**Kick-off memo: compact six-axis industrial arm**

Our customers build machines for small-part assembly and for loading machine tools. They want a slim six-axis arm that they can bolt into their own frames and sell as part of the machine. We plan 1,500 a year. Other reaches will follow, so the joints should carry over to them.

What it must do:

- Reach 900 mm from the first axis to the wrist centre, and carry 4 kg with the load's centre up to 40 mm in front of the tool face.
- Return to a taught point within ±0.05 mm.
- Turn at least 300° about its vertical axis. The three main axes must reach 240°/s and the wrist axes 500°/s.
- Stay within 200 mm in width, base included, when it points straight ahead, because arms stand side by side.
- Weigh no more than 32 kg, so that two fitters can lift it in.
- Bring four 4 mm air lines and at least eight signal wires to a point near the wrist.
- Hold every axis when power is cut, and still know its position after a year switched off.
- Work indoors in dry, clean machines, protected to IP40.

What it must fit:

- The table has four M10 bolts on a 150 mm square.
- The tool face follows ISO 9409-1-31.5-4-M5.
- Our existing controller cabinet stands apart from the arm. It has six 200 V servo drivers, a 24 V, 4 A supply and a 5 V, 1 A supply for sensors.

We are a machining and assembly shop. Our tool room makes only moulds that open along one line, without slides. Assembly is by hand at benches, with small presses.

---

**What the load asks of each axis**

I start with the arm stretched out level. The load's centre then lies 400 + 400 + 65 + 40 = 905 mm from the shoulder axis J2, which I set 100 mm in front of the vertical axis J1. The payload alone gives 4 × 9.81 × 0.905 = 36 N m. With my estimate of the arm's own weight, J2 must hold about 90 N m and the elbow axis J3 about 32. At the wrist tilt J5 the payload gives 4 × 9.81 × 0.105 = 4.1 N m, and the hand's own weight makes that about 4.5. With the hand bent square, the forearm roll J4 sees the same.

Repeatability settles the gearing. At 865 mm from J2, ±0.05 mm is 12 seconds of arc. A planetary gearbox with 3 minutes of backlash would let the tool face wander 0.75 mm. Every joint therefore gets a strain wave reducer, with a timing belt ahead of it that lets the motor lie beside the axis and, except at J6, trims the ratio.

**Keeping the shoulder inside 200 mm**

The simplest joint has the motor in line with the reducer. At J2 the reducer's input end lies 2.5 mm past the arm's middle plane, and a 400 W motor with brake and encoder is 118 mm long. It would end 120 mm off the middle, and I have 100. So the motor lies across the shoulder, 107 mm from J2, and a belt outside the near cheek joins them.

The upper arm could hang on one side of the shoulder. Swinging J1 at its peak would then put up to 157 N m of tilt on J2's reducer bearing. It can bear that, but all its tilt shows at the tool. I use a fork instead. The reducer sits in the near side of the arm, and a 50 × 65 × 7 ball bearing about 100 mm away supports the far side. The same 157 N m becomes a pair of 1.6 kN forces, and the ball bearing is good for 6.1. The far journal is hollow, so the cables enter the arm there. J3 repeats this layout with a smaller reducer and the same journal and bearing.

The belt pulley sits outside the cheek, but the reducer's input end is inside the arm. An aluminium hub therefore brings the drive back through the hollow shaft.

**Motors, reducers and what they give**

| Axis | Motor | Reducer | Needed, N m | Rated / peak, N m | Top speed |
|---|---|---|---|---|---|
| J1 | 400 W | size 25, 100:1 | acceleration only | 67 / 157 | 275°/s |
| J2 | 400 W | size 25, 100:1 | 90 | 87 / 204 | 272°/s |
| J3 | 150 W | size 20, 100:1 | 32 | 39 / 82 | 285°/s |
| J4 | 50 W | size 17, 50:1 | 4.5 | 7.2 / 21 | 556°/s |
| J5 | 50 W | flat 14, 80:1 | 4.5 | 5.4 / 16 | 585°/s |
| J6 | 50 W | flat 14, 50:1 | load's offset | 3.7 / 12 | 720°/s |

At J2 and J3 the reducer's housing turns with the arm, which makes 100:1 into 101:1. J2's motor gives 1.27 × 34/26 × 101 × 0.7 = 117 N m, so the reducer is the limit there. A size 20 unit, at 40 N m, is out of the question. On J1 I estimate 8.6 kg m² with the arm out. Then 157 N m gives 18 rad/s², and 240°/s is reached in about a quarter of a second. J6 alone would hold 4 kg up to 94 mm off its axis (3.7 / 39.2), but J5 reaches its rating first, at about 70 mm.

Brakes sit on the motor shafts, where the gearing multiplies them. J2's 1.3 N m becomes 1.3 × 34/26 × 101 = 172 N m at the joint.

**The slim wrist**

A J6 motor in the hand would push the load out by at least its own 56.5 mm. J5 would then carry 6.3 N m from the payload alone, against 5.4 rated. So both wrist motors lie across the forearm. One belt drives J5. The other turns a shaft on the J5 axis, and a pair of mitre gears takes the drive round the corner. The gears come before the 50:1 reducer, so their backlash of up to 0.08 mm at 8 mm radius shrinks to 0.011° at the tool. Tilting J5 also turns J6, and the controller must compensate.

The plain 50 W motor ends 36 mm off the middle plane. A built-in brake of the length J3's motor has, 22 mm, would take it to 58, and the cover ends at 56.5. I put a thin separate brake between motor and pulley instead. These need 24 V only to release and 7 V to stay open, so the cabinet must gain three small drivers that lower the voltage. At the moment of release all six brakes draw 3 × 0.3 + 3 × 0.7 = 3 A of the 4 available.

**Castings that open on one plane**

At 1,500 a year, milling hollow links from the solid wastes most of the metal and the machine time. Pressure die casting would need slides for these insides. I choose gravity die casting in A356, heat treated to T6. All eight castings part on the arm's middle plane with 1.2° draft, and cores form the insides.

The upper arm is three castings: root, extension and fork. In one piece it would be 509 mm long around one deep core. Split, each core is short and can be held at two openings or more, and another reach changes only two castings, the extensions in upper arm and forearm. The upper extension narrows to Ø93 with a 6 mm wall. Running onto J2's stop puts in 8.9 kN × 51.4 mm, about 460 N m. Over its 33,500 mm³ section modulus that is 14 MPa, against a yield of 185, so stiffness and sound casting decide the wall.

Covers are moulded ABS. Their screw recesses open in the direction of draw, so the moulds need no slides. Motor plates are laser-cut steel with slots along the belt (16° off it at J4), giving about ±1.5 mm of tension travel.

**Cables through six turning joints**

J1's motor stands upright in a box behind the column, which leaves the axis free. The harness winds two turns up the column and has 770 mm between its grips, so 170° either way is 220° a metre. It goes on through the hollow journals of J2 and J3. Nine lines pass J4 in a 15 mm sleeve: four for the wrist motors, four air tubes and the user's nine-wire cable. There I have only 460 mm for 200°, which is 435° a metre.

A lithium cell keeps the encoders' turn counts. 2.6 Ah at 0.18 mA lasts 20 months, and the cell changes from outside on its own small cover. Two gyro boards let the controller damp swing after fast moves.

**Building it and opening it again**

Motors are built up on the bench with plate, brake and pulley. The base takes its motor from below, then the J1 gear from above. Upper arm and elbow each slide into their fork 1.75 mm off the seat and are then drawn onto it. A loose ring, slipped in from outside, centres the reducer. Wrist, harness and covers follow. To open J2, the arm is first propped, since no brake holds it once the pulley is off. Then the harness is drawn back, pulley, journal and screws come off, the ring is jacked out, the stop pin is drawn, and the link slides free. The belts of J1 and J4 are endless and surround the harness, so changing them means drawing the harness back.

**Check against the brief**

- Reach: met, 100 + 400 + 400 = 900 mm.
- Payload: torque met. J6's small output bearing also carries about 2 N m of tilt at rest, which its maker must confirm. Fully stretched, J2 holds 90 N m, 3 % over its reducer's rating. But those 87 N m are the basis of the unit's life at 2,000 rpm, not its limit: it allows 140 on average, and the motor gives 117. Working always in that pose would cost a tenth of that life, as (87 / 90)³ = 0.90.
- Repeatability: to be tested.
- Turn and speeds: met, 340°, at least 272°/s on the main axes and 556°/s on the wrist. Once J1's stops are made to take a crash, they must still leave 300°. Speeds under full load are to be tested.
- Width: met, 180 mm at the foot and 176 over the covers.
- Mass: not shown yet. The 29 kg I state is less than a tenth under the 32 allowed, so the weights of all pieces must be added up and the first arm weighed.
- Lines: met, four tubes and nine wires.
- Holding without power: met, with a brake on every axis: 172 N m against 90 at J2, 63 against 32 at J3 and at least 16 against 4.5 in the wrist.
- Position memory: met, 20 months from a new cell.
- IP40: to be tested, with shielded ball bearings in J2 and J3, which the parts list doesn't name yet. A 1 mm wire passes the 2.5 mm gaps between links and cheeks but finds no way inside: the reducer covers the holes on its side, at J2 Ø115 over Ø90 in the link and Ø76 over Ø47 in the cheek, and the bearing, once shielded, fills the far one from journal to seat.
- Table: met, four 11 mm holes on a 150 mm square.
- Tool face: met for bolt circle, recess, pin hole and spigot. The Ø60 rim is not a centring face, so the standard's Ø40 spigot stands 4 mm proud of it.
- Cabinet: missed in one point, the three added brake drivers, which have yet to be agreed with the cabinet's designers. Whether six encoders and two gyro boards stay within 5 V, 1 A must be summed from their data sheets.
- Assembly: by hand at the bench, but the press forces, above all on J2's stop pin, are still to be worked out for small presses.
- Other reaches: met for a shorter upper arm, with a new extension and harness length. A shorter forearm first needs a new run for J4's lines, as their coil fills its waist. A longer arm would have to carry less, as J2 already works past its rated torque.

Three weak spots remain. With the arm upright, J2's peak torque loads J1's bearing with an estimated 266 N m against 258, for an instant. J2's driver must therefore be set to a lower peak, which I have yet to work out. The J4 lines twist hard and need a life test, with lines rated for 435° a metre or else less travel at J4. The mechanical stops take a push at full torque, but not a crash at full speed and load; so far only the controller prevents that. A runaway arm could hit someone, so the stops of J1 to J3 must take the crash before release, at the cost of some travel. J4 to J6 have no stops, so only the controller keeps J4 from overwinding its lines. Some of these carry 200 V, so J4 needs a stop too, which may also cost travel. Both needs are missed so far. Still to be worked out are buffers that swallow the swing, at J1 about ½ × 8.6 × 4.8² = 99 J within the 20° either way that 300° leaves. J4 turns 400°, so its stop must either trail along past a full turn or cost more than 40°. The model below doesn't have these changes yet.

design.py (build123d, millimetres) builds the pieces and their assembly, and ends with product, the parts list, where each made piece names the folder of its shop programs. Its other words: bodies: what moves as one, the first standing still; joins: how the copies of a body hold; joints: a tree, each at 0 in the pose drawn; couples: gears, screws, belts and cables; cables: drawn only; order: each copy with the way it comes from, and how far; show: about six seconds of the product at work; stands: false if it is held, hung or bolted down; mounted: what a wall, door or bench holds; yearly: how many are made in a year; spec: the ratings, loads, sizes and flows of such a product; drives: what moves each axis; tools: tool points with their payload; tolerances: datums, sizes and fits that matter, by piece. Part 1 of 5:

FILE: design.py
"""Compact six-axis industrial arm, 900 mm reach, 4 kg payload.

Each link is drawn in its side view: X to the rear (on the upper arm, toward the elbow), Y up, Z across toward the belt side.
The castings part on Z = 0.
"""
from functools import cache, partial
from math import acos, asin, atan2, ceil, cos, degrees, hypot, pi, radians, sin, tan
from typing import NamedTuple

from build123d import *


# ---------------------------------------------------------------- axes and pose
SHOULDER_OFFSET, SHOULDER_HEIGHT = 100, 320
UPPER_ARM, FOREARM, HAND = 400, 400, 65
POSE = {"J1": 0, "J2": 47.5, "J3": -52, "J4": 0, "J5": -85.5, "J6": 0}
LIMITS = {"J1": (-170, 170), "J2": (-160, 65), "J3": (-52, 225), "J4": (-200, 200), "J5": (-135, 135), "J6": (-360, 360)}
REAR, FRONT, UP, DOWN, NEAR, FAR = (1, 0, 0), (-1, 0, 0), (0, 1, 0), (0, -1, 0), (0, 0, 1), (0, 0, -1)

# ---------------------------------------------------------------- shop sizes
DRAFT = tan(radians(1.2))
STOCK = 1.5  # on cast faces that are machined
LEAD = 0.5  # lead-in chamfer
PLAY = 0.03  # off a pilot's diameter
SPIGOT_PLAY = 0.08  # off the large spigots between castings
SEAM_GAP = 0.1  # beside a spigot that seats on its end
SLEEVE_PRESS, SLEEVE_PLAY = 0.08, 0.1  # on the diameters of the acetal sleeves
STEEL_PRESS, BOND_LINE = 0.04, 0.02  # on the diameters of steel pressed into a casting, and of a seat with retaining compound
SEAT, SHAFT_SEAT = 0.012, 0.004  # interference of a bearing's fixed ring, and on the 6 mm shafts
PITCH = {3: 0.5, 4: 0.7, 5: 0.8, 6: 1, 8: 1.25, 10: 1.5}
TAP_DRILL = {3: 2.5, 4: 3.3, 5: 4.2, 6: 5, 8: 6.8, 10: 8.5}
CLEARANCE = {3: 3.4, 4: 4.5, 5: 5.5, 6: 6.6, 8: 9, 10: 11}
COARSE_M4 = 4.8  # ISO 273 coarse, for the long patterns of the base's plates
CAP_HEAD = {3: (5.5, 2.5), 4: (7, 3), 5: (8.5, 4), 6: (10, 5), 8: (13, 6)}  # ISO 4762: head, key
BUTTON_HEAD = {3: (5.7, 2), 4: (7.6, 2.5), 8: (14, 5)}  # ISO 7380
CAPTIVE_WASHER = {3: (7, 0.6), 4: (9, 0.8)}  # ISO 10644 type N: diameter, thickness
COUNTERBORE = {3: 6.2, 4: 8, 5: 9.5, 6: 11, 8: 15}
COUNTERSINK, HEAD_SUNK = 6.9, 0.09  # ISO 10642 M3


class Screws(NamedTuple):
    """A pattern of screws on a joint face; grip is the thickness under the heads."""
    points: list
    d: int
    length: int
    grip: float
    standard: str = "ISO4762"
    lock: str = "thread lock"


cover_screws = partial(Screws, lock="nylon patch")  # liquid thread lock would crack ABS


class Motor(NamedTuple):
    watts: int
    frame: float
    corner: float
    stator: float
    brake: float
    encoder: float
    encoder_d: float
    rotor_d: float
    rotor: float
    shaft_d: float
    shaft: float
    pilot_d: float
    plate: float
    screws: Screws
    keyed: bool = True


class Reducer(NamedTuple):
    """A hollow-shaft strain wave unit. Its flange seats on z = 0; depth and the input end lie below, the output face at height."""
    size: int
    flange_d: float
    body_d: float
    depth: float
    height: float
    length: float
    bore: float
    shaft_d: float
    output_d: float
    input_d: float
    input_circle: float
    flange_screws: Screws
    output_screws: Screws


class Stop(NamedTuple):
    """A hard stop: the angles of the dog's middle and of its lug on the link, and the diameters of the pin."""
    middle: float
    lug: float
    point: float
    shank: float


class Belt(NamedTuple):
    """A belt stage: tooth counts, and how far the belt's middle lies from the motor's flange."""
    pitch: int
    width: int
    teeth: int
    driven: int
    driving: int
    offset: float


def at(x, y, z, normal=NEAR, turn=0):
    """A work plane; its x lies along X, or along Y where it looks along X."""
    along = Vector(UP) if abs(normal[0]) == 1 else Vector(REAR)
    return Plane((x, y, z), along.rotate(Axis((0, 0, 0), normal), turn), normal)


def level(z, normal=NEAR):
    return at(0, 0, z, normal)


def slope(x, y, angle):
    """A work plane across the link that looks up and rises to the rear by angle."""
    return Plane((x, y, 0), (*polar(1, angle), 0), (*polar(1, angle + 90), 0))


def polar(r, angle, about=(0, 0)):
    return about[0] + r * cos(radians(angle)), about[1] + r * sin(radians(angle))


def circle_of(d, count, start=0):
    return [polar(d / 2, start + 360 * k / count) for k in range(count)]


def pairs(*points):
    return [(x, way * y) for x, y in points for way in (1, -1)]


def four(x, y):
    return pairs((x, y), (-x, y))


def mirrored(points):
    """The same points, seen from the other side."""
    return [(x, -y) for x, y in points]


def moved(points, by):
    return [(x + by[0], y + by[1]) for x, y in points]


def both_edges(*upper):
    """An anticlockwise outline from its upper half, given from rear to front."""
    return [*upper, *((x, -y, r) for x, y, r in upper[::-1] if y)]


def oblong(x0, x1, y0, y1, r):
    return [(x0, y0, r), (x1, y0, r), (x1, y1, r), (x0, y1, r)]


# ---------------------------------------------------------------- drives
# Motors are standard 60 and 40 mm frames, ordered with tapped flanges; their outlines are estimated
# A 50 W motor with a brake inside would not go across the forearm. It is the plain one, 56.5 long (as Sanyo R2AA04005 or Yaskawa SGM7J-A5),
# and a thin brake (as Miki Pulley BXR-025-10LE, its plate ordered with the motor's four holes) sits on its shaft, under the pulley.
MOTOR_RPM = 6000
MOTOR_400 = Motor(400, 60, 10, 66, 32, 20, 44, 32, 40, 14, 22, 50, 3, Screws(circle_of(70, 4, 45), 4, 10, 3))
MOTOR_150 = Motor(150, 40, 5, 56, 22, 18, 32, 20, 36, 8, 22, 30, 2.5, Screws(circle_of(46, 4, 45), 3, 8, 2.5))
THIN_BRAKE_D, THIN_BRAKE, THIN_BRAKE_PLATE, THIN_BRAKE_HUB_D, THIN_BRAKE_DISC_D = 39, 14, 2, 12, 30
MOTOR_50 = Motor(50, 40, 5, 38.5, 0, 18, 32, 20, 14, 8, 25, 30, 2.5, MOTOR_150.screws._replace(length=10, grip=2.5 + THIN_BRAKE_PLATE), False)
MOTORS = {"J1": MOTOR_400, "J2": MOTOR_400, "J3": MOTOR_150, "J4": MOTOR_50, "J5": MOTOR_50, "J6": MOTOR_50}
SHAFT_FLAT, FLAT_START, AIR_GAP, SOCKET_SIDE, BELT_TAKE_UP = 0.5, 3.5, 0.4, 5, 3
KEYS, KEY_LENGTH, KEY_LEVEL = {14: (5, 3), 8: (2, 1.2)}, 16, 12.5  # DIN 6885 A, by motor shaft: width, depth in the shaft
SET_SCREWS = {5: (4, 6, 6.5), 3: (3, 4, 22)}  # by belt pitch: thread, length, height over the motor's flange
# The reducers of J1 to J4 are the stock hollow units 25, 20 and 17, with their catalogue outlines and holes.
SIZE_25 = Reducer(25, 115, 90, 27.5, 21, 55.5, 29, 35, 76, 42, 35.5, Screws(circle_of(102, 12), 4, 16, 9), Screws(circle_of(57, 12), 4, 16, 10.6))
SIZE_20 = Reducer(20, 95, 74, 25.5, 19, 51.5, 21, 26, 62, 34, 27.5, Screws(circle_of(84, 12, 15), 3, 14, 8), Screws(circle_of(46, 8), 4, 16, 10.6))
SIZE_17 = Reducer(17, 84, 64, 28.5, 20, 56.5, 19, 24, 54, 32, 25.5, Screws(circle_of(74, 12), 3, 14, 7), Screws(circle_of(40, 12), 3, 12, 8.1))
REDUCERS = {"J1": SIZE_25, "J2": SIZE_25, "J3": SIZE_20, "J4": SIZE_17}
FORK_REDUCERS = (SIZE_25, SIZE_20)
SHAFT_PROUD, OUTPUT_PROUD, FLANGE_ROOM = 1, 1, 0.6  # hollow shaft over the output face, that face over the housing; on the flange's diameter
UNIT_GAP = 0.9  # on the diameters of a unit's turning parts; its rollers, seals and teeth are left out
REGISTER_OVER, REGISTER, PILOT_NOSE = 5, 1, 0.8  # the bored recess round the hollow shaft, and the nose that centres on it
PILOT_RING_OVER, PILOT_RING_RIM, JACKING_THREAD = 12, 4.5, 4  # J2 and J3: the ring's diameter over the hollow shaft's; its flange beyond the screws
PULLEY_SUNK, PULLEY_LENGTH = 5, 33  # J2 and J3: the pulley's stem reaches into the hollow shaft, where it meets the input hub
PULLEY_CUPS, PULLEY_WEBS, PULLEY_RIM = {"J1": 4.5, "J4": 6}, {"J1": 4, "J4": 2}, 2.8  # J1 and J4: the pulley lies round the input end
HUB_FLANGE, GUARD_FLANGE, GUARD_WALL, COVER_SCREW_SUNK = 2, 3, 1.5, 2  # J2 and J3: at the input end, inside the link
PIN_ROOM = 0.2  # round a dowel that only clocks
FLAT_D, FLAT_NOSE_D, FLAT_OUTPUT_D, FLAT_SEAT, FLAT_LENGTH = 52, 40, 31, 12, 18.5  # flat size 14 unit, from its output face
OUTPUT_PILOT = 2.5  # how far its output reaches into what it drives
FLAT_PITCH_D, FLAT_CUP = 35.6, 7.5  # its flexspline, 11 long, begins behind the output bearing
FLAT_HUB = (11.5, 15.5)  # the wave generator lies between two bearings
FLAT_HOLES = [polar(23, angle) for angle in (45, 90, 135, 225, 270, 315)]
FLAT_OUTPUT_SCREWS = Screws(circle_of(13.5, 6), 3, 8, 3)
FLAT_PIN, FLAT_PIN_D, FLAT_PIN_HOLE, FLAT_PIN_DEPTH = [polar(13, 22.5)], 2.5, 2.52, 4  # clocks and drives the wrist ring and the tool flange
BELTS = {"J1": Belt(5, 9, 73, 34, 26, 16), "J2": Belt(5, 9, 73, 34, 26, 16), "J3": Belt(5, 9, 85, 30, 24, 16),
         "J4": Belt(3, 6, 72, 44, 34, 22), "J5": Belt(3, 6, 90, 20, 26, 22), "J6": Belt(3, 6, 115, 20, 20, 22)}
HTD = {3: (0.38, 1.3, 1.85, 0.8), 5: (0.57, 2.2, 3.2, 1.1)}  # HTD 3M and 5M: pitch line to land, groove depth and width, back
HTD_FLANK = {3: (10, 0.3), 5: (8, 0.48)}  # ISO 13050 H3M and H5M: flare of the groove's flanks, radius of the tooth's tip
MITRE_MODULE, MITRE_TEETH, MITRE_FACE, MITRE_BACK = 0.8, 20, 3.5, 15
MITRE_SHIM_D, MITRE_SHIM = 8, 0.5  # the pack behind each mitre gear sets the backlash, and lies on the bearing's inner ring only
MITRE_BEARING = MITRE_BACK + MITRE_SHIM
WRIST_SHAFT_D, DRIVE_FLAT, MITRE_SHAFT_END = 6, 7.5, 7
DRIVE_PLAY, DRIVE_FLAT_PLAY = 0.008, 0.015  # off the diameter (g6) and the flat of a shaft's end that slides into a wave generator's 6 H7 bore
CIRCLIP, CIRCLIP_GROOVE = 0.7, (5.7, 0.8)  # DIN 471 6 x 0.7
SHAFT_BEARING, SHAFT_BEARING_FLANGE = (6, 13, 5), (15, 1.1)  # F686-2RS, tight on the shaft only
CHEEK_BEARING, WRIST_BEARING = (50, 65, 7), (40, 52, 7)  # 6810, 6808
WAVE_GAP, WAVE_STRIP, WAVE_FREE = 1.6, 0.5, 3.5
# Stops: urethane touches a degree past each limit and stands proud; when that is squeezed, steel meets steel, short of any casting.
# They bear the reducers' momentary peak with the arm's weight on top (8.9 kN at J2, 4.2 at J3), and a run-in at teaching speed.
STOP_OVERRUN, BUFFER, J1_BUFFER = 1, 2.2, 1.2
# J2 and J3: a pin in the cheek runs round the reducer and beds in either nose of a dog, whose pads lie under the noses.
# The dog's lug and back pass the blow into the casting, so that the reducer's screws only hold it down.
STOPS = {"J2": Stop(0, -46.5, 12, 18), "J3": Stop(180, 180, 9.5, 14)}
STOP_SHOULDER, STOP_SEAT, STOP_HEAD, PULLING_THREAD = 52.8, 69, 1.5, 6
STOP_PAD, DOG_PLATE, DOG_NOSE, DOG_BED, DOG_LUG, LUG_ROOM = (4.5, 9, 7.5), 12, 3, 1, (5.5, 8), 0.15
# J1: two like dogs, sunk into ring and shoulder, whose blades meet flat on radial faces
J1_STOP_R, J1_DOG_FOOT, J1_DOG_BLADE, J1_DOG_ANGLE = 63.5, (14, 38, 8), 7.5, 4
J1_DOG_SCREWS, J1_BUFFER_D, J1_BUFFER_LEVEL = Screws(pairs((0, 12.5)), 5, 10, 3), 5, 12


def pitch_radii(belt):
    return [teeth * belt.pitch / (2 * pi) for teeth in (belt.driven, belt.driving)]


def centres(belt):
    """The centre distance at which the belt is taut."""
    big, small = pitch_radii(belt)
    free = belt.teeth * belt.pitch - pi * (big + small)
    return (free + (free ** 2 - 8 * (big - small) ** 2) ** 0.5) / 4


# ---------------------------------------------------------------- base
FOOT, FOOT_HEIGHT, FOOT_CORNER, FOOT_BLEND, FOOT_SEAT = 180, 15, 12, 2, 14
FOOT_HOLES, FOOT_DOWELS = four(75, 75), pairs((-75, 50))
COLUMN_D, COLUMN_BORE, COLUMN_TOP, RING_PILOT_D = 155, 139, 176, 126
BOX_END, BOX_HALF, BOX_CREASE, BOX_TOP, BOX_TOP_HALF, BOX_WALL = 159, 66, 123, 163, 49, 6
BAR_LENGTH, BAR_HEIGHT, BAR_THICK, BAR_SEAT, BAR_LEVEL = 88, 18, 8, 75, 161
BAR_SCREWS = Screws([(-37, 0), (37, 0)], 5, 10, 2.5)
RING_TOP, RING_FLOOR, J1_SEAT = 192, 165, 174
RING_SCREWS = Screws(circle_of(138, 8, 22.5), 6, 20, 9)
RING_DOWEL = [(-69, 0)]
HUB_D, HUB_TOP = 110, 204
J1_SLEEVE_HEAD, J1_BUSH = (44, 3), (22.6, 31, 5.5)  # the bush grips the harness where it begins to turn with the shoulder
HUB_SCREWS = SIZE_25.output_screws._replace(length=10, grip=4.6)
J1_MOTOR_X, J1_LEDGE = centres(BELTS["J1"]), 127
BIG_PLATE_SCREWS = Screws(four(11, 37.5), 4, 10, MOTOR_400.plate)
BOTTOM_PLATE, BOTTOM_RECESS = oblong(-52, 153, -62, 62, 12), 4.5
BOTTOM_SCREWS = Screws(pairs((-24, 57), (60, 57), (143, 56)), 4, 8, 1.5, "ISO7380")
PANEL_SCREWS = Screws(pairs((8, 58), (70, 60), (128, 57), (155, 34)), 4, 8, 2, "ISO7380")
POWER_SOCKET, SIGNAL_SOCKET, USER_SOCKET = (38, -34), (77, -37), (114, 38)  # height and side on the connector plate
AIR_INLETS = [(height, side) for height in (103, 117) for side in (-48.5, -36.5)]
INLET_THREAD, INLET_DEPTH, OUTLET_THREAD, OUTLET_TAIL = 9, 20.5, 6, 12
USER_CUT_OUT, USER_DEPTH = oblong(-5.6, 5.6, -10, 10, 4.3), 8  # IEC 60807-3 shell E (DE-9), mounted from the front
EARTH_STUD, BATTERY_AT, PANEL = (72, -5), (61, 28), 2
BATTERY_WINDOW, BATTERY_COVER = oblong(-35, 35, -21, 21, 2), oblong(-45, 45, -24.5, 24.5, 4)
BATTERY_COVER_SCREWS = Screws([(-40.5, 0), (40.5, 0)], 3, 8, PANEL, "ISO7380", "nylon patch")
EARTH_STACK = {"Earth washer": 0, "Earth nut": 0.5, "Earth terminal": 3.7, "Earth lock nut": 4.5}
POWER_SHELL, SIGNAL_SHELL = (33.3, 39.7, 31.8), (27, 33.3, 27)  # MIL-DTL-26482 shells 22 and 18: rear, flange, screw centres
SOCKET_DEPTH, SOCKET_HOLE = 8, 3.2
PLUG_X = 88  # over the J1 belt, whose tension is measured through its hole

# ---------------------------------------------------------------- forks of shoulder and upper arm, from the middle plane
LINK_HALF, OUTPUT_FACE, CHEEK_IN, CHEEK_FLOOR, CHEEK_SEAT, CHEEK_OUT = 50.5, 52, 53, 59, 60, 74
FORK_SHIFT = (CHEEK_IN - LINK_HALF + SHAFT_PROUD) / 2  # a link slides into its fork this far off its seat, and is then drawn onto it
CHEEK_WALL, COVER_DEPTH, COVER_WALL = 4, 14, 2.5
COVER_CORNER, WELL_ROOT = 1.8, 0.5  # radii inside the covers, between their walls, and at the floor of a screw's well
BEARING_SHOULDER, BEARING_BOSS = 55, 65
TRUNNION_PILOT_D, TRUNNION_BORE = 35, 31
TRUNNION_END = BEARING_SHOULDER + WAVE_GAP + CHEEK_BEARING[2] + 2 - LINK_HALF
TRUNNION_SCREWS = Screws(circle_of(41.5, 6, 30), 3, 16, 10)
SLEEVE_SCREWS = Screws(circle_of(41.5, 2), 3, 8, 2.5, "ISO10642")

# ---------------------------------------------------------------- shoulder
J2_AT = (-SHOULDER_OFFSET, SHOULDER_HEIGHT)
LOBE_FALL, LOBE_SPAN = -38, centres(BELTS["J2"])
J2_MOTOR_AT, J2_MOTOR_TURN = polar(LOBE_SPAN, LOBE_FALL, J2_AT), 25
J2_PLATE_RELIEF_D = 27.5  # in the edge of the motor's plate, round the stop boss
PEANUT = both_edges((LOBE_SPAN, 0, 53), (55, 79.5, -35), (0, 0, 57))
PEANUT_SCREWS = cover_screws(pairs((0, 50.5), (121, 44)), 4, 8, COVER_WALL, "ISO7380")
BLOCK_FRONT, BLOCK_REAR = -69, 78
BLOCK_PLAN = both_edges((BLOCK_REAR + 0.6, 0, 0), (BLOCK_REAR, 27, 3), (58, 56, 0), (BLOCK_FRONT + 0.6, 56, 18), (BLOCK_FRONT - 0.6, 0, 0))
BLOCK_FLOOR = 212
BLOCK_SCREWS, BLOCK_DOWELS = Screws(four(35, 30), 8, 16, 7, "ISO7380"), pairs((12, 41))  # low heads, under the J2 motor's travel
HOOD_SEAM, HOOD_FALL = (60, 262.5), -39
HOOD_SIDE = [(79, 271), (27, 307), (-10, 307)]
HOOD_SCREWS = cover_screws([*pairs((-52, 46)), (16, 0)], 3, 8, COVER_WALL)
BLOCK_SIDE_HOLES = [(49, 258), (49, 218)]
FRONT_RIB_R, FRONT_RIB_PROUD, FRONT_RIB_TOP = 8, 1.5, 228
BLOCK_ROOF, LID_SUNK = 38, 2.5  # from the J2 motor's axis
LID, LID_SCREWS = oblong(-20, 14, -48, 48, 5), Screws(pairs((-13, 43), (7, 43)), 3, 5, 1.5, "ISO7380")

# ---------------------------------------------------------------- upper arm
ROOT_R, ROOT_END, FORK_START, SEAM_HALF = 61.5, 62, 208, 52  # the drum lies behind the near cheek
ROOT_SIDE, ROOT_SWEEP = both_edges((100, 0, SEAM_HALF - 1), (40, 82.5, -30), (0, 0, ROOT_R)), 64
# sections of the extension: station, half height, half width, corner radius
EXTENSION_ROWS = [(54, 52.5, 55.5, 7), (72, 51, 54, 16), (90, 49, 50.6, 35), (108, 47.4, 48, 42), (126, 46.6, 46.8, 44),
                  (144, 46.5, 46.8, 44), (162, 47.2, 48, 43), (180, 48.8, 50.3, 38), (198, 50.8, 53.4, 21), (216, 52.8, 55.5, 6)]
ARM_SPIGOT_D, SPIGOT = 86, 3
ROOT_SCREWS = Screws(four(37, 42), 6, 20, 10)
BOLT_POCKET, BOLT_POCKET_FLOOR = [(72, 24, 3), (120, 25.5, 3), (108, 38, 3), (72, 55, 3)], 35.5  # round corners
FORK_SCREWS = Screws(four(26, 13), 6, 25, 12)
ROOT_DOWEL, FORK_DOWEL = (41, -27), (0, 28)
CHEEK = both_edges((UPPER_ARM, 0, 47.5), (343, 344, -300), (285, 0, 46.3), (243.5, 13, 33))
CHEEK_SCREWS = cover_screws(pairs((UPPER_ARM, 41), (281, 41)), 4, 8, COVER_WALL, "ISO7380")
FORK_SIDE_HOLES = pairs((216.5, 41))
CHEEK_EDGE, CHEEK_EDGE_HOLES = 46, pairs((292, 63))  # blind M4 in the front edges, for the user's cable clips
THROAT_R, KEEL_SWEEP, SCOOP_R, SCOOP_ANGLE = 90, 104, 50, 36
J3_MOTOR_X = UPPER_ARM - centres(BELTS["J3"])
SMALL_PLATE_SCREWS = Screws(four(7, 26), 3, 8, MOTOR_150.plate)

# ---------------------------------------------------------------- elbow
ELBOW_FRONT, ELBOW_REAR, ELBOW_TOP, ELBOW_BOTTOM = -68, 52, 46, -74
ELBOW_HALF, KEEL_HALF, ELBOW_CHINE, KEEL_TOP = 50, 39, -38, -45
J4_SEAT, NOSE_D, ELBOW_DRUM_D, ELBOW_WALL = -83, 83, 101.6, 4.5
J4_MOTOR_SIDE, J4_POSTS, J4_POST_FACE = -13.3, [(-49, 20), (-18, -33)], -30
ELBOW_HOLES, ELBOW_DIMPLE = [(-41, 39.5), (-50, 30)], [(-60, 10, 1), (-51, 21, 1), (-58, 26, 1)]
ELBOW_COVER_SCREWS = cover_screws(pairs((40, 36), (-30, 41)), 3, 8, COVER_WALL)
ELBOW_COVER_BOTTOM = -62
CHINE_WEB, CHINE_CORES, CHINE_CORE = 118, pairs((-35, 45.2)), (3.6, 2, 11)  # the lower bosses run into the chine, cored out by tapered pins
ELBOW_COVER_SIDE = [(56, 1), (35, 25), (14, 33), (-28, 31), (-70, 8)]  # level, depth
KEEL_SCREWS = Screws([(-17, 18), *pairs((36, 18)), (-61, -18)], 3, 6, 1.5, "ISO7380")  # the last leaves the J4 motor its way in
LAMP_AT = (-55, -22)

# ---------------------------------------------------------------- forearm: the extension from J3, the fork from J5
WAIST_START, WAIST_END, OCTAGON = -69.5, -205, 88
WAIST = [(-91, 47), (-143, 35.2), (-193, 49.5)]  # station, radius
STUB_START, STUB_END = 183, FOREARM + WAIST_END
STUB_SPIGOT_D, STUB_SCREWS, STUB_DOWEL = 52, Screws(four(29.5, 9.5), 5, 16, 7), (0, 32)
ACCESS_D, ACCESS_SEAT = 9, 70  # plugged holes in the fork's front wall, in line with those screws
NOSE_R = 32
FOREARM_SIDE = both_edges((176, 38, 6), (81, 26, 20), (19, 151.8, -120), (0, 0, NOSE_R))
FOREARM_HALF, FOREARM_GAP, BARREL_IN, BARREL_R, SWEEP_R = 37, 31.5, 18.5, 32.5, 73.5
FOREARM_SCREWS = cover_screws([(-29, 0), *pairs((11, 27.5), (73, 40))], 3, 8, 2)
FOREARM_COVER_DEPTH, BULGE_DEPTH, BULGE_HALF, RAMP = 13.5, 19.5, 31, (67, 86)
BULGE_BLEND, BULGE_END = 5, 179.5
HUMP_HALF, HUMP_TOP, HUMP_FACE, HUMP_TILT = 36, 56, (147, 50.5), 12
USER_SCREWS = Screws(pairs((0, 12.5)), 3, 6, 1)  # the studs of the screw locks
SCREW_LOCK, USER_SHELL = (4.75, 2.85), 6  # IEC 60807-3: across flats and 4-40 UNC thread; both end level with the shell
USER_TROUGH, TROUGH_LENGTH = oblong(-9.3, 14.8, -18.2, 18.2, 4.3), 42  # takes a DE-9 hood of 33 x 16
AIR_OUTLETS = pairs((0, 22), (0, 30.5))
WRIST_MOTOR_SEAT, WRIST_LEDGE = 20.5, 4.5

# ---------------------------------------------------------------- wrist, from the J5 axis
RING_R, RING_HALF, RING_FOOT, RING_FOOT_HALF = 31, 18, 33.5, 21
WRIST_D, WRIST_SHOULDER, WRIST_END, FLANGE_THICK = 60, 34, 58.5, 5.5
J5_OUTPUT, J6_OUTPUT = RING_HALF - OUTPUT_PILOT, 56
CHAMBER_D, WRIST_SPIGOT_D, WRIST_BEARING_SHOULDER = 22, 20, 23
WRIST_SEAL_D, SEAL_GROOVE = 33, (1.3, 0.8)  # for a 1 mm cord
WRIST_BODY_SCREWS = Screws(circle_of(28, 6), 3, 10, 4, "ISO10642")
J5_CAP_SCREWS, J6_REDUCER_SCREWS = Screws(FLAT_HOLES, 3, 14, 9.5), Screws(FLAT_HOLES, 3, 10, 6.5)
J5_TRUNNION_SCREWS = Screws(circle_of(30, 4, 45), 3, 12, 5.5)
TOOL_CIRCLE, TOOL_RECESS_D, TOOL_SPIGOT_D, TOOL_SPIGOT = 31.5, 20, 40, 4  # ISO 9409-1-31.5-4-M5; the last is the spigot's length
TOOL_FLANGE_SCREWS = Screws(FLAT_OUTPUT_SCREWS.points, 3, 6, 1.8, "ISO7380")  # their heads leave 5.5 of the recess free

# ---------------------------------------------------------------- boards and harness clamps
BOARD = 1.6
GYRO_BOARD, BATTERY_BOARD = (24, 46), (68, 40)
GYRO_SCREWS, BATTERY_SCREWS = Screws(pairs((0, 18.5)), 3, 6, BOARD), Screws(moved(four(24, 6), (0, 9.5)), 3, 6, BOARD)
CELL_AT, CELL_HOLDER_HOLES = (0, -10), [(-23.24, 6), (23.24, -6)]  # Keystone 2460
STANDOFFS = mirrored(BATTERY_SCREWS.points)
SHOULDER_GYRO, FORK_GYRO = at(58, 217, 0, UP), at(331, 0, 63, NEAR)
CLAMP_INSIDE, CLAMP_STRIP, CLAMP_FOOT, STANDOFF = (28, 16), 10, 26.5, (4.2, 8)
CLAMP_SCREWS = Screws(pairs((0, 22)), 3, 6, 1)
SHOULDER_CLAMP, FORK_CLAMP = 51, 300  # along the far cheeks
CLAMP_SEAT, HARNESS_PAD = 66, (10, 24, 10.4)  # the foam as squeezed
TIE_STRAP = (3.6, 1.2)
J1_COIL_R, J1_COIL_FOOT, J1_COIL_RISE, J1_COIL_TURN = 44, 34, 29, 720  # the harness winds up the column: its rise in a turn, and its whole angle
J4_COIL_MIDDLE = -156.5  # its coil in the forearm's waist; from the middle to either end: station, radius, angle
J4_COIL = [(1, 25, 30), (4, 25, 90), (6, 25, 150), (8, 25, 210), (8, 24, 259), (19, 18, 310), (29, 8, 333), (37, 0, 0), (44, 0, 0)]
J3_LOOP, BESIDE_J3 = [(70, 0, -33), (70, 0, 15)], [(30, 0, -12), (-25.5, 0, -12)]  # under the elbow's rear cover, then past the shaft guard
BASE_TIE_LOOP = both_edges((4.1, 8.4, 2.1), (-4.1, 8.2, 2), (-16, 2.5, 1.2))
ELBOW_TIE_LOOP = both_edges((11.5, 2.5, 1.2), (4.1, 4.1, 2.5), (-8.2, 4.1, 2.3))
STUB_BORE = 42

# ---------------------------------------------------------------- work planes that several pieces share
LOBES = Pos(*J2_AT) * Rot(0, 0, LOBE_FALL)
FLIP = Rot(180, 0, 0)
HOOD_FACE = slope(*HOOD_SEAM, HOOD_FALL)
LID_FACE = slope(*polar(BLOCK_ROOF - LID_SUNK, J2_MOTOR_TURN + 90, J2_MOTOR_AT), J2_MOTOR_TURN)
USER_FACE = slope(*HUMP_FACE, 90 - HUMP_TILT)
USER_SEAT = Plane(USER_FACE.location * Pos(-2.8, 0))
BASE_TIE = Plane((0, J1_COIL_FOOT, -J1_COIL_R), NEAR, FRONT)  # both look along the harness
ELBOW_TIE = Plane(BESIDE_J3[0], UP, Vector(BESIDE_J3[0]) - J3_LOOP[1]).offset(-11)


# ================================================================ outlines and plain bodies
def round_circles(circles, grow=0):
    """The outline drawn taut round circles (x, y, r), anticlockwise; a negative r is a hollow, 0 a sharp corner."""
    ways = [atan2(y2 - y1, x2 - x1) - acos((r1 - r2) / hypot(x2 - x1, y2 - y1))
            for (x1, y1, r1), (x2, y2, r2) in zip(circles, circles[1:] + circles[:1])]
    arcs = []
    for (x, y, r), before, after in zip(circles, ways[-1:] + ways, ways):
        sweep = (after - before) % (2 * pi) - (2 * pi if r < 0 else 0)
        arcs.append([polar(r + grow, degrees(before + sweep * k / 2), (x, y)) for k in range(3)])
    edges = []
    for (_, _, r), arc, following in zip(circles, arcs, arcs[1:] + arcs[:1]):
        edges += [Edge.make_three_point_arc(*arc)] if r else []
        edges.append(Edge.make_line(arc[2], following[0]))
    return Wire(edges)


def round_corners(corners, grow=0):
    """A polygon (x, y, corner radius), anticlockwise, its sides moved out by grow."""
    points, circles = [Vector(x, y) for x, y, _ in corners], []
    for k, (_, _, r) in enumerate(corners):
        a, b = (points[k] - points[k - 1]).normalized(), (points[(k + 1) % len(points)] - points[k]).normalized()
        r = r if a.cross(b).Z > 0 else -r
        centre = points[k] + Vector(a.Y + b.Y, -a.X - b.X) * ((grow - r) / (1 + a.dot(b)))
        circles.append((centre.X, centre.Y, r))
    return round_circles(circles)


def taut(circles):
    return partial(round_circles, circles)


def cornered(corners):
    return partial(round_corners, corners)


def prism(outline, *levels, on=Plane.XY):
    """An outline lofted straight through levels (z, grow); a bare z stands for (z, 0)."""
    levels = [level if isinstance(level, tuple) else (level, 0) for level in levels]
    return on.location * Solid.make_loft([Pos(0, 0, z) * outline(grow) for z, grow in levels], ruled=True)


def slab(outline, half, grow=0):
    """An outline at its full size on the parting plane, drafted both ways."""
    return prism(outline, (-half, grow - half * DRAFT), (0, grow), (half, grow - half * DRAFT))


def bar(corners, start, end, on=Plane.XY):
    """A polygon extruded without draft."""
    return on.location * Solid.extrude(Face(Pos(0, 0, start) * round_corners(corners)), (0, 0, end - start))


def spun(profile, on=Plane.XY):
    """A profile (r, z) revolved about the plane's normal."""
    return on.location * Solid.revolve(Face(Wire.make_polygon([(r, 0, z) for r, z in profile])), 360, Axis.Z)


def boss(face, d, depth, taper=2):
    """A round boss with its top on the face, widening over its depth."""
    return spun([(0, 0), (d / 2, 0), (d / 2 + depth * tan(radians(taper)), -depth), (0, -depth)], face)


def each(face, points):
    return [Plane(face.location * Pos(x, y)) for x, y in points]


def placed(location, face):
    return Plane(location * face.location)


def joined(first, *others):
    return first.fuse(*others).clean()


def common(first, *others):
    for other in others:
        first = Compound((first & other).solids())
    return first


def softened(body, r):
    """The body with the edges of its two outermost faces along Z rounded."""
    faces = body.faces().sort_by(Axis.Z)
    return body.fillet(r, faces[0].edges() + faces[-1].edges())


# ================================================================ machined features, cut into the part being built
def cut(face, points, profile):
    add([spun(profile, place) for place in each(face, points)], mode=Mode.SUBTRACT)


def point_of(d):
    return d / 2 * tan(radians(20))


def drill(face, points, d, depth):
    cut(face, points, [(0, 2), (d / 2, 2), (d / 2, -depth), (0, -depth - point_of(d))])


def reamer_drill(d):
    return round(d - (0.2 if d <= 13 else 0.5), 1)


def ream(face, points, d, depth):
    pilot = reamer_drill(d)
    cut(face, points, [(0, 2), (d / 2 + 0.3, 2), (d / 2 + 0.3, 0), (d / 2, -0.3), (d / 2, -depth), (pilot / 2, -depth),
                       (pilot / 2, -depth - 1), (0, -depth - 1 - point_of(pilot))])


def tap(face, points, d, depth):
    core, drilled = TAP_DRILL[d], depth + 2 * PITCH[d]
    cut(face, points, [(0, 2), (d / 2, 2), (d / 2, -depth), (core / 2, -depth), (core / 2, -drilled), (0, -drilled - point_of(core))])


def spot_face(face, points, d, height):
    """A flat seat on the face, cleared to height above it."""
    cut(face, points, [(0, 0), (d / 2, 0), (d / 2, height), (0, height)])


def countersink(face, points, d):
    cut(face, points, [(0, 0), (d / 2, 0), (0, -d / 2)])


def bore(face, d, depth):
    """An H7 seat with its lead-in."""
    cut(face, [(0, 0)], [(0, 0.2), (d / 2 + LEAD + 0.2, 0.2), (d / 2, -LEAD), (d / 2, -depth), (0, -depth)])


def spigot_lead(spigot):
    return min(LEAD, spigot / 4)


def skim(face, d, height, spigot_d=0, spigot=SPIGOT):
    """A round face, cleared to height above it; a chamfered spigot may be left standing on it."""
    r, lead = (spigot_d - SPIGOT_PLAY) / 2, spigot_lead(spigot)
    middle = [(0, spigot), (r - lead, spigot), (r, spigot - lead), (r, 0)] if spigot_d else [(0, 0)]
    cut(face, [(0, 0)], [*middle, (d / 2, 0), (d / 2, height), (0, height)])


def back_face(face, d, through_d):
    """A round face on the far side of a wall, cut through the hole in it."""
    cut(face, [(0, 0)], [(through_d / 2 - 1, 0), (d / 2, 0), (d / 2, -3.3), (through_d / 2 - 1, -3.3)])


def pocket(face, corners, height):
    add(bar(corners, 0, height, face), mode=Mode.SUBTRACT)


def face_off(face, x0, x1, y0, y1):
    add(bar(oblong(x0, x1, y0, y1, 0), 0, 8, face), mode=Mode.SUBTRACT)


def tap_for(face, screws, through=0):
    """The tapped holes of a screw pattern: blind, or through a wall that thick."""
    tap(face, screws.points, screws.d, (through or screws.length - screws.grip) + 2 * PITCH[screws.d])


def clear_for(face, screws, sunk=0):
    """The clearance holes of a screw pattern whose heads bear on the face, counterbored where they are sunk."""
    if sunk:
        spot_face(face, screws.points, COUNTERBORE[screws.d], sunk)
    drill(face, screws.points, CLEARANCE[screws.d], screws.grip + 0.5)


def section(start, outside, inside=()):
    """The half section (r, z) of a turned piece, its outer corners chamfered. Steps are (diameter, up to z)."""
    def corners(steps):
        levels = [start, *(z for _, z in steps)]
        return [Vector(d / 2, z) for k, (d, _) in enumerate(steps) for z in levels[k:k + 2]]

    points, broken = corners(outside) + corners(inside or [(0, outside[-1][1])])[::-1], []
    for k, point in enumerate(points):
        a, b = point - points[k - 1], points[(k + 1) % len(points)] - point
        edge = round(min(LEAD, 0.3 * a.length, 0.3 * b.length), 1)
        broken += [point - a.normalized() * edge, point + b.normalized() * edge] if edge and point.X and a.cross(b).Z > 0 else [point]
    return [(point.X, point.Y) for point in broken]


def turn(start, outside, inside=()):
    revolve(Face(Wire.make_polygon([(r, 0, z) for r, z in section(start, outside, inside)])), Axis.Z)


def groove(d, start, width):
    cut(Plane.XY, [(0, 0)], [(d / 2, start), (d / 2 + 3, start), (d / 2 + 3, start + width), (d / 2, start + width)])


def seal_groove(face, d):
    """The groove in a face for an O-ring of bore d."""
    (width, depth), r = SEAL_GROOVE, d / 2 + 0.5
    cut(face, [(0, 0)], [(r - width / 2, 0), (r + width / 2, 0), (r + width / 2, -depth), (r - width / 2, -depth)])


def shaft_flat(start, end, play=0):
    """The flat by which a wrist shaft drives its wave generator, or takes a mitre gear's set screw."""
    pocket(at(WRIST_SHAFT_D / 2 - SHAFT_FLAT - play, 0, 0, REAR), oblong(-8, 8, start, end, 2.8), 1)


def contour(face, outline, depth):
    """A block with that outline, from the face down."""
    extrude(face.location * Face(outline()), depth, -face.z_dir)


def trim(face, outline, depth):
    """Takes off what lies outside the outline, from the face down."""
    add(bar(oblong(-60, 60, -60, 60, 0), -depth, 1, face).cut(prism(outline, -depth - 1, 2, on=face)), mode=Mode.SUBTRACT)


def groove_flank(belt, teeth):
    """One side of the pulley's groove on +x: start, middle and end of the tip's arc, then start and bottom of the root's."""
    (_, depth, width, _), (flare, tip) = HTD[belt.pitch], HTD_FLANK[belt.pitch]
    rim, along, across = tip_d(belt, teeth) / 2 + 0.01, Vector(polar(1, flare)), Vector(polar(1, flare + 90))
    root_end = Vector(rim - depth + width / 2, 0) + across * width / 2
    beside = root_end + across * tip
    centre = beside + along * (((rim - tip) ** 2 - beside.dot(across) ** 2) ** 0.5 - beside.dot(along))
    outward = centre.normalized()
    return [centre + way * tip for way in (outward, (outward - across).normalized(), -across)] + [root_end, Vector(rim - depth, 0)]


def belt_grooves(face, belt, teeth, length):
    upper = [(point.X, point.Y) for point in groove_flank(belt, teeth)]
    lower, mouth = mirrored(upper), pairs((upper[0][0] + 1, upper[0][1]))
    outline = Wire([Edge.make_three_point_arc(*upper[:3]), Edge.make_line(*upper[2:4]), Edge.make_three_point_arc(*upper[3:], lower[3]),
                    Edge.make_line(lower[3], lower[2]), Edge.make_three_point_arc(*lower[2::-1]),
                    *Wire.make_polygon([lower[0], *mouth[::-1], upper[0]], close=False).edges()])
    one = Solid.extrude(Face(outline), (0, 0, -length))
    add([face.location * Rot(0, 0, 360 * k / teeth) * one for k in range(teeth)], mode=Mode.SUBTRACT)


def hexagon(across, start, end):
    return bar([(x, y, 0) for x, y in circle_of(across / cos(pi / 6), 6)], start, end)


# ================================================================ castings: the outside as cast, the cored room, the machining
# All are solution treated and aged to T6 (yield 185 MPa) before they are machined; the list of materials says only A356
def box_section(inset=0):
    """The rear box seen from behind, as (height, side)."""
    top, half, top_half = BOX_TOP - inset, BOX_HALF - inset, BOX_TOP_HALF - inset * 0.7
    return both_edges((top + 1, 0, 0), (top, top_half, 3), (BOX_CREASE, half, 3), (12 if inset else -10, half, 3))


@cache
def base_skin():
    floor, r, half = at(0, 0, 0, UP), COLUMN_D / 2, FOOT / 2
    with BuildPart() as base:
        add(bar(both_edges((half + 1, 0, 0), (half - 1, half, FOOT_CORNER), (1 - half, half, FOOT_CORNER), (-half - 1, 0, 0)), -10, 30, floor))
        add(slab(cornered(oblong(-100, 100, -20, FOOT_HEIGHT + half * DRAFT, 0)), half + 1), mode=Mode.INTERSECT)
        fillet(edges().filter_by(lambda edge: edge.center().Y > FOOT_SEAT and abs(edge.center().Z) > 1), FOOT_BLEND)
        with BuildSketch():  # column, blended into the foot
            Polygon((0, 0), (r + 8, 0), (r + 8, FOOT_HEIGHT - 2), (r, FOOT_HEIGHT + 2), (r, 190), (0, 190), align=None)
            fillet(vertices().sort_by_distance((r, FOOT_HEIGHT + 2, 0))[0], 8)
        revolve(axis=Axis.Y)
        add(bar(box_section(), 30, BOX_END + 10, at(0, 0, 0, REAR)))
        pad = oblong(-BAR_LENGTH / 2, BAR_LENGTH / 2, BAR_LEVEL - BAR_HEIGHT / 2, BAR_LEVEL + BAR_HEIGHT / 2, 2)
        for way in (1, -1):
            add(prism(cornered(pad), (way * 50, 1), way * (BAR_SEAT + STOCK)))
        with BuildSketch(mode=Mode.PRIVATE) as scallop:  # room for the rear bolts' heads
            with BuildLine():
                ThreePointArc((13, 0), (11.8, 18), (8, 36))
                Polyline((8, 36), (0, 36), (0, 0), (13, 0))
            make_face()
        for x, z in FOOT_HOLES[:2]:
            add(Pos(x, FOOT_HEIGHT + 1, z) * Solid.revolve(scallop.face(), 360, Axis.Y), mode=Mode.SUBTRACT)
        add(slab(cornered(oblong(-110, BOX_END + 3, -3.5, COLUMN_TOP + 3, 0)), half + 2), mode=Mode.INTERSECT)
    return base.part


def tie_rib(tie, way, tip, root):
    """A rib that reaches the harness from that way along the tie's x, with a cored eye for the tie."""
    face = Plane(tie.origin, tie.x_dir * way, tie.y_dir)
    return bar(oblong(tip, root, -7.5, 7.5, 2), -3, 3, face).cut(bar(oblong(tip + 5.5, tip + 12, -3.2, 3.2, 1), -4, 4, face))


@cache
def base_room():
    floor, back, r, neck = at(0, 0, 0, UP), at(0, 0, 0, REAR), COLUMN_BORE / 2, RING_PILOT_D / 2 - 2
    with BuildPart() as room:
        add(spun([(0, 14), (r - 4, 14), (r, 18), (r, 138), (neck, 150), (neck, COLUMN_TOP + 8), (0, COLUMN_TOP + 8)], floor))
        box = bar(box_section(BOX_WALL), 20, BOX_END - 8, back)
        add(common(box, bar([(10, 0, 0), (170, 0, 0), (170, 170, 0), (90, 170, 0), (76, 153, 4), (10, 153, 0)], -70, 70)))
        add(bar(oblong(-42, 144, -52, 52, 12), -8, 20, floor))
        add(bar(both_edges((148, 39, 6), (122, 55, 6), (15, 55, 6)), BOX_END - 12, BOX_END + 8, back))
        for z0, z1 in ((31, 70), (-70, -31)):  # ledges for the J1 motor plate
            add(bar(oblong(J1_MOTOR_X - 19, J1_MOTOR_X + 19, J1_LEDGE - STOCK, J1_LEDGE + 9, 1), z0, z1), mode=Mode.SUBTRACT)
        add([boss(place, 35, 42, 0) for place in each(at(0, 44, 0, UP), FOOT_HOLES[:2])], mode=Mode.SUBTRACT)  # behind the scallops
        add(tie_rib(BASE_TIE, -1, 11.5, r + 4 - J1_COIL_R), mode=Mode.SUBTRACT)
    return room.part


def make_base():
    top, bottom, back = at(0, COLUMN_TOP, 0, UP), at(0, 0, 0, DOWN), at(BOX_END, 0, 0, REAR)
    with BuildPart() as base:
        add(base_skin())
        add(base_room(), mode=Mode.SUBTRACT)
        face_off(bottom, -93, BOX_END + 4, -92, 92)
        pocket(bottom.offset(-BOTTOM_RECESS), BOTTOM_PLATE, BOTTOM_RECESS + 1)
        tap_for(bottom.offset(-BOTTOM_RECESS), BOTTOM_SCREWS, through=9.5)
        ledges = at(J1_MOTOR_X, J1_LEDGE, 0, DOWN)
        pocket(ledges, oblong(-27, 27, -45, 45, 10.5), 4)
        tap_for(ledges, BIG_PLATE_SCREWS, through=9)
        face_off(top, -79, 79, -79, 79)
        bore(top, RING_PILOT_D, COLUMN_TOP - RING_FLOOR + 1)
        tap_for(top, RING_SCREWS)
        ream(top, RING_DOWEL, 5, 6)
        seats = at(0, FOOT_SEAT, 0, UP)
        for side, way in ((NEAR, 1), (FAR, -1)):  # an ISO 7089 washer reaches under the box's wall, so the rear seats are milled from the side
            x, z = FOOT_HOLES[0]
            for half, reach in ((16, BOX_HALF + 0.3), (8.6, z - 10.6)):
                pocket(at(x, FOOT_SEAT + 5.2, way * reach, side), oblong(-half, half, -5.2, 5.2, 4.2), FOOT / 2 - reach)
        spot_face(seats, FOOT_HOLES[2:], 22, 5)
        drill(bottom, FOOT_HOLES, CLEARANCE[10], FOOT_HEIGHT + 2)
        countersink(bottom, FOOT_HOLES, CLEARANCE[10] + 0.6)
        ream(bottom, FOOT_DOWELS, 8, FOOT_HEIGHT + 3)
        roof = at(PLUG_X, BOX_TOP, 0, UP)
        spot_face(roof, [(0, 0)], 17, 3)
        tap(roof, [(0, 0)], 10, 10)
        face_off(back, -5, COLUMN_TOP, -70, 70)
        tap_for(back, PANEL_SCREWS)
        for seat in (at(0, BAR_LEVEL, BAR_SEAT), at(0, BAR_LEVEL, -BAR_SEAT, FAR, 180)):
            pocket(seat, oblong(-55, 55, -BAR_HEIGHT / 2 - 0.5, 24, 10.5), 5)
            tap_for(seat, BAR_SCREWS)
    return base.part

def cheeks(outline, screws, axis_x, reducer):
    """Both cheeks of a fork as open trays, with cover bosses, the reducer's pads and the bearing's boss."""
    top, hub = CHEEK_OUT + STOCK, at(axis_x, 0, 0)
    with BuildPart() as tray:
        add(prism(outline, (CHEEK_IN, (CHEEK_OUT - CHEEK_IN) * DRAFT), (top, -STOCK * DRAFT)))
        hollow = prism(outline, (CHEEK_FLOOR, -CHEEK_WALL - 0.3), (top + 1, 0.3 - CHEEK_WALL))
        hollow = hollow.fillet(1.5, hollow.faces().sort_by(Axis.Z)[0].edges())
        add(hollow.cut(*(boss(place, 9, 22) for place in each(at(0, 0, top + 2), screws.points))), mode=Mode.SUBTRACT)
    with BuildPart() as near:
        add(tray.part)
        add(boss(hub.offset(CHEEK_SEAT + STOCK), reducer.output_d - 5, 4))
        add(boss(placed(FLIP, hub).offset(STOCK - OUTPUT_FACE), reducer.output_d - 1, 4))
        add(boss(placed(FLIP, hub).offset(-46), pilot_ring_d(reducer) - 5, 20), mode=Mode.SUBTRACT)
    with BuildPart() as far:
        add(tray.part)
        add(boss(hub.offset(BEARING_BOSS), CHEEK_BEARING[1] + 10, 8))
        add(boss(placed(FLIP, hub).offset(-46), CHEEK_BEARING[1] - 8, 22), mode=Mode.SUBTRACT)
    return [near.part, FLIP * far.part]


def stop_radius(joint):
    """The middle of the groove between the reducer's body and the link."""
    return (REDUCERS[joint].body_d + REDUCERS[joint].flange_d + FLANGE_ROOM) / 4


def stop_face(hub, joint):
    """Where the stop pin's head lies in the near cheek: opposite the dog at the middle of the range."""
    angle = STOPS[joint].middle + 180 + {"J2": 90, "J3": -90}[joint] - sum(LIMITS[joint]) / 2
    return Plane(hub.location * Rot(0, 0, angle) * Pos(stop_radius(joint), 0, STOP_SEAT))


def stop_boss(hub, joint):
    return boss(stop_face(hub, joint).offset(1), STOPS[joint].shank + 8, 12, 1.5)


def pilot_ring_d(reducer):
    return reducer.shaft_d + PILOT_RING_OVER


def register_d(reducer):
    return reducer.shaft_d + REGISTER_OVER


def machine_cheeks(hub, joint):
    """The reducer's seat in the near cheek and, in line with it, the floating bearing's seat in the far one."""
    reducer, seat, far = REDUCERS[joint], hub.offset(CHEEK_SEAT), Plane(hub.location * FLIP)
    skim(seat, reducer.output_d - 2, 3)
    bore(seat, pilot_ring_d(reducer), 11)
    back_face(hub.offset(OUTPUT_FACE), reducer.output_d + 2, pilot_ring_d(reducer))
    clear_for(seat, reducer.output_screws)
    spot_face(stop_face(hub, joint), [(0, 0)], STOPS[joint].shank + 3, CHEEK_OUT - STOP_SEAT + 1)
    ream(stop_face(hub, joint), [(0, 0)], STOPS[joint].shank, STOP_SEAT - OUTPUT_FACE)
    skim(far.offset(CHEEK_IN - 1), CHEEK_BEARING[1] - 5, 14)
    bore(far.offset(BEARING_BOSS), CHEEK_BEARING[1], BEARING_BOSS - BEARING_SHOULDER)


def machine_hub(joint, wall):
    """A link's end between two cheeks: the reducer is sunk into the near side, the trunnion screwed to the far side."""
    reducer = REDUCERS[joint]
    seat, far, flange = at(0, 0, OUTPUT_FACE - reducer.height), at(0, 0, -LINK_HALF, FAR), reducer.flange_screws.grip
    skim(seat, reducer.flange_d + FLANGE_ROOM, reducer.height + 1)
    bore(seat, reducer.body_d, wall + 0.5)
    tap_for(seat, reducer.flange_screws, through=wall)
    pocket(at(0, 0, seat.origin.Z + flange, NEAR, STOPS[joint].lug), dog_lug(reducer, LUG_ROOM), reducer.height - flange)
    skim(far, CHEEK_BEARING[0] + 10, 3)
    bore(far, TRUNNION_PILOT_D, 9)
    tap_for(far, TRUNNION_SCREWS, through=8)


def hub_room(reducer, wall, floor):
    """The cored steps for a sunk reducer, and the hole for the trunnion."""
    seat, body, flange, pilot = OUTPUT_FACE - reducer.height + STOCK, reducer.body_d / 2 - STOCK, reducer.flange_d / 2 - 1, TRUNNION_PILOT_D / 2 - STOCK
    return spun([(0, -56), (pilot - 0.5, -56), (pilot, floor), (pilot, seat - wall - 6), (body, seat - wall - 6), (body, seat),
                 (flange - 0.5, seat), (flange, 56), (0, 56)])


def dog_lug(reducer, room=0):
    r, (proud, wide) = reducer.flange_d / 2, DOG_LUG
    return oblong(r - 4, r + proud + 2 * room, -wide / 2 - room, wide / 2 + room, 1.8)


def motor_pads(face, screws):
    x, y = screws.points[0]
    return [prism(cornered(oblong(-x - 6, x + 6, side - 5, side + 5, 2)), (-2, 0.2), STOCK, on=face) for side in (y, -y)]


def machine_motor_pads(face, screws):
    x, y = screws.points[0]
    for side in (y, -y):
        pocket(face, oblong(-x - 8, x + 8, side - 7, side + 6.5, 4.5), STOP_SEAT + 1 - CHEEK_SEAT)
    tap_for(face, screws, through=15)


def clamp_bosses(face):
    return [boss(place, 8, 8) for place in each(face.offset(1), CLAMP_SCREWS.points)]


def machine_bosses(face, screws):
    spot_face(face, screws.points, 10, 3)
    tap_for(face, screws)


J2_HUB, J3_HUB = at(*J2_AT, 0), at(UPPER_ARM, 0, 0)
J2_MOTOR_FACE, J3_MOTOR_FACE = at(*J2_MOTOR_AT, CHEEK_SEAT, NEAR, J2_MOTOR_TURN), at(J3_MOTOR_X, 0, CHEEK_SEAT)
SHOULDER_CLAMP_FACE = placed(LOBES, at(SHOULDER_CLAMP, 0, -CLAMP_SEAT, FAR))
FORK_CLAMP_FACE = at(FORK_CLAMP, 0, -CLAMP_SEAT, FAR)
J2_SLOT_ANGLE = LOBE_FALL - J2_MOTOR_TURN  # the line of the belt, on the motor's face


def roof_point(along, height):
    """A point of the shoulder's side view, measured from the J2 motor along and square to its sloping roof."""
    return polar(along, J2_MOTOR_TURN, polar(height, J2_MOTOR_TURN + 90, J2_MOTOR_AT))


HARNESS_WINDOW_AT, HARNESS_WINDOW_D = roof_point(5, -2), 84  # in the far cheek


@cache
def shoulder_skin():
    side = [(-90, HUB_TOP - 2.6, 0), (90, HUB_TOP - 2.6, 0), (90, 241.5, 0), (*roof_point(44.5, BLOCK_ROOF), 0),
            (*roof_point(-25, BLOCK_ROOF), 6), (-76, 222, 0), (-90, 222, 0)]
    with BuildPart() as shoulder:
        add(slab(cornered(side), CHEEK_IN))
        add(bar(BLOCK_PLAN, 190, 330, at(0, 0, 0, UP)), mode=Mode.INTERSECT)
        add(boss(J2_HUB.offset(60), 2 * ROOT_SWEEP, 120, 0), mode=Mode.SUBTRACT)
        x, r, foot = BLOCK_FRONT - 0.6 - FRONT_RIB_PROUD + FRONT_RIB_R, FRONT_RIB_R, HUB_TOP - 2.6
        with BuildSketch():  # the round-topped rib on the front, which marks the zero of J1
            with BuildLine():
                Polyline((x, FRONT_RIB_TOP + r), (x, foot), (x + r, foot), (x + r, FRONT_RIB_TOP))
                CenterArc((x, FRONT_RIB_TOP), r, 0, 90)
            make_face()
        revolve(axis=Axis((x, 0, 0), UP))
        add([LOBES * cheek for cheek in cheeks(taut(PEANUT), PEANUT_SCREWS, 0, SIZE_25)])
        add(motor_pads(J2_MOTOR_FACE, BIG_PLATE_SCREWS) + clamp_bosses(SHOULDER_CLAMP_FACE))
        add(stop_boss(J2_HUB, "J2"))
    return shoulder.part


@cache
def shoulder_room():
    side = [(-56, BLOCK_FLOOR, 3), (90, BLOCK_FLOOR, 0), (90, 250, 0), (*roof_point(56, 31.5), 0), (*roof_point(-22, 31.5), 3),
            (-63.5, 240, 6), (-63.5, 228, 3), (-56, 222, 2)]
    half, (x, y) = MOTOR_400.frame / 2 - MOTOR_400.corner, polar(BELT_TAKE_UP / 2, J2_SLOT_ANGLE)
    corners = [(half + x, y - half), (half + x, half - y), (-half - x, half - y), (-half - x, y - half)]
    window = taut([(*corner, MOTOR_400.corner + 0.6) for corner in corners])  # round the motor at both ends of its slots
    with BuildPart() as room:
        add(softened(bar(side, -47, 47), 1.5))
        add(prism(cornered(BLOCK_PLAN), (190, -4.5), (330, -4.5), on=at(0, 0, 0, UP)), mode=Mode.INTERSECT)
        add(prism(window, -100, 4, on=J2_MOTOR_FACE))
        add(common(bar(side, -62, -40), boss(at(*HARNESS_WINDOW_AT, -30), HARNESS_WINDOW_D, 40, 0)))
        add(bar(oblong(-15, 9, -39, 39, 8), -8, 6, LID_FACE))
        add(bar(oblong(-18, 27, -19, 19, 16), HUB_TOP - 7, BLOCK_FLOOR + 3, at(0, 0, 0, UP)))
        add([boss(place, 10, 22, 0) for place in each(HOOD_FACE.offset(12), HOOD_SCREWS.points)], mode=Mode.SUBTRACT)
        add([boss(place, 8, 8) for place in each(SHOULDER_GYRO.offset(1), GYRO_SCREWS.points)], mode=Mode.SUBTRACT)
        add([boss(place, 12, 20, 0) for place in each(placed(LOBES, at(0, 0, -66, FAR)), PEANUT_SCREWS.points[2:])], mode=Mode.SUBTRACT)
        add([boss(at(x, y, 40, FAR), 10, 9) for x, y in BLOCK_SIDE_HOLES], mode=Mode.SUBTRACT)
    return room.part


J1_DOG_ROOF, SHOULDER_DOG_SCREWS = RING_TOP + 1 + J1_DOG_BLADE + J1_DOG_FOOT[2], J1_DOG_SCREWS._replace(length=12)


def make_shoulder():
    bottom = at(0, HUB_TOP, 0, DOWN)
    with BuildPart() as shoulder:
        add(shoulder_skin())
        add(shoulder_room(), mode=Mode.SUBTRACT)
        for side in (LOBES, LOBES * FLIP):
            rim = placed(side, at(0, 0, CHEEK_OUT))
            face_off(rim, -59, 162, -59, 59)
            tap_for(rim, PEANUT_SCREWS)
        machine_cheeks(J2_HUB, "J2")
        machine_motor_pads(J2_MOTOR_FACE, BIG_PLATE_SCREWS)
        machine_bosses(SHOULDER_CLAMP_FACE, CLAMP_SCREWS)
        pocket(bottom, oblong(-HUB_D / 2 - 0.7, 84, -56, 56, 10.5), 5)
        dog, (_, long, sunk) = at(-J1_STOP_R, J1_DOG_ROOF, 0, DOWN), J1_DOG_FOOT
        pocket(dog, oblong(-12, 8.5, -long / 2, long / 2, 3.3), sunk)
        tap_for(dog, SHOULDER_DOG_SCREWS)
        drill(bottom, BLOCK_SCREWS.points, CLEARANCE[BLOCK_SCREWS.d], 9)
        ream(bottom, BLOCK_DOWELS[:1], 5, 9)
        drill(bottom, BLOCK_DOWELS[1:], 5 + PIN_ROOM, 9)
        spot_face(at(0, HUB_TOP + BLOCK_SCREWS.grip, 0, UP), BLOCK_SCREWS.points, COUNTERBORE[BLOCK_SCREWS.d], 3)
        machine_bosses(SHOULDER_GYRO, GYRO_SCREWS)
        face_off(HOOD_FACE, -76, 27, -55, 55)
        tap_for(HOOD_FACE, HOOD_SCREWS)
        pocket(LID_FACE, LID, 4)
        tap_for(LID_FACE, LID_SCREWS, through=4.5)
        tap(at(0, 0, CHEEK_IN), BLOCK_SIDE_HOLES, 4, 8)
    return shoulder.part


@cache
def root_skin():
    with BuildPart() as root:
        add(softened(slab(taut(ROOT_SIDE), LINK_HALF, 0.4), 1.5))
        add(slab(cornered(oblong(-70, ROOT_END + 5.5, -70, 70, 0)), 60), mode=Mode.INTERSECT)
        add(boss(at(0, 0, -LINK_HALF - STOCK, FAR), CHEEK_BEARING[0] + 6, 3))
    return root.part


@cache
def root_room():
    with BuildPart() as room:
        add(softened(prism(taut(both_edges((47, 38.5, 9), (40, 82.5, -34.8), (0, 0, ROOT_R - 4.8))), -43, 21), 3))
        add(hub_room(SIZE_25, 10, -42))
        add(bar(oblong(-27, 27, -31, 19, 18), 45, ROOT_END + 10, at(0, 0, 0, REAR)))
        add([boss(place, 23, 19, 0) for place in each(at(ROOT_END, 0, 0, REAR), ROOT_SCREWS.points[1::2])], mode=Mode.SUBTRACT)
    return room.part


def make_upper_arm_root():
    end = at(ROOT_END, 0, 0, REAR)
    with BuildPart() as root:
        add(root_skin())
        add(root_room(), mode=Mode.SUBTRACT)
        machine_hub("J2", 10)
        skim(end, 150, 7, ARM_SPIGOT_D)
        tap_for(end, ROOT_SCREWS)
        ream(end, [ROOT_DOWEL], 5, 6)
    return root.part
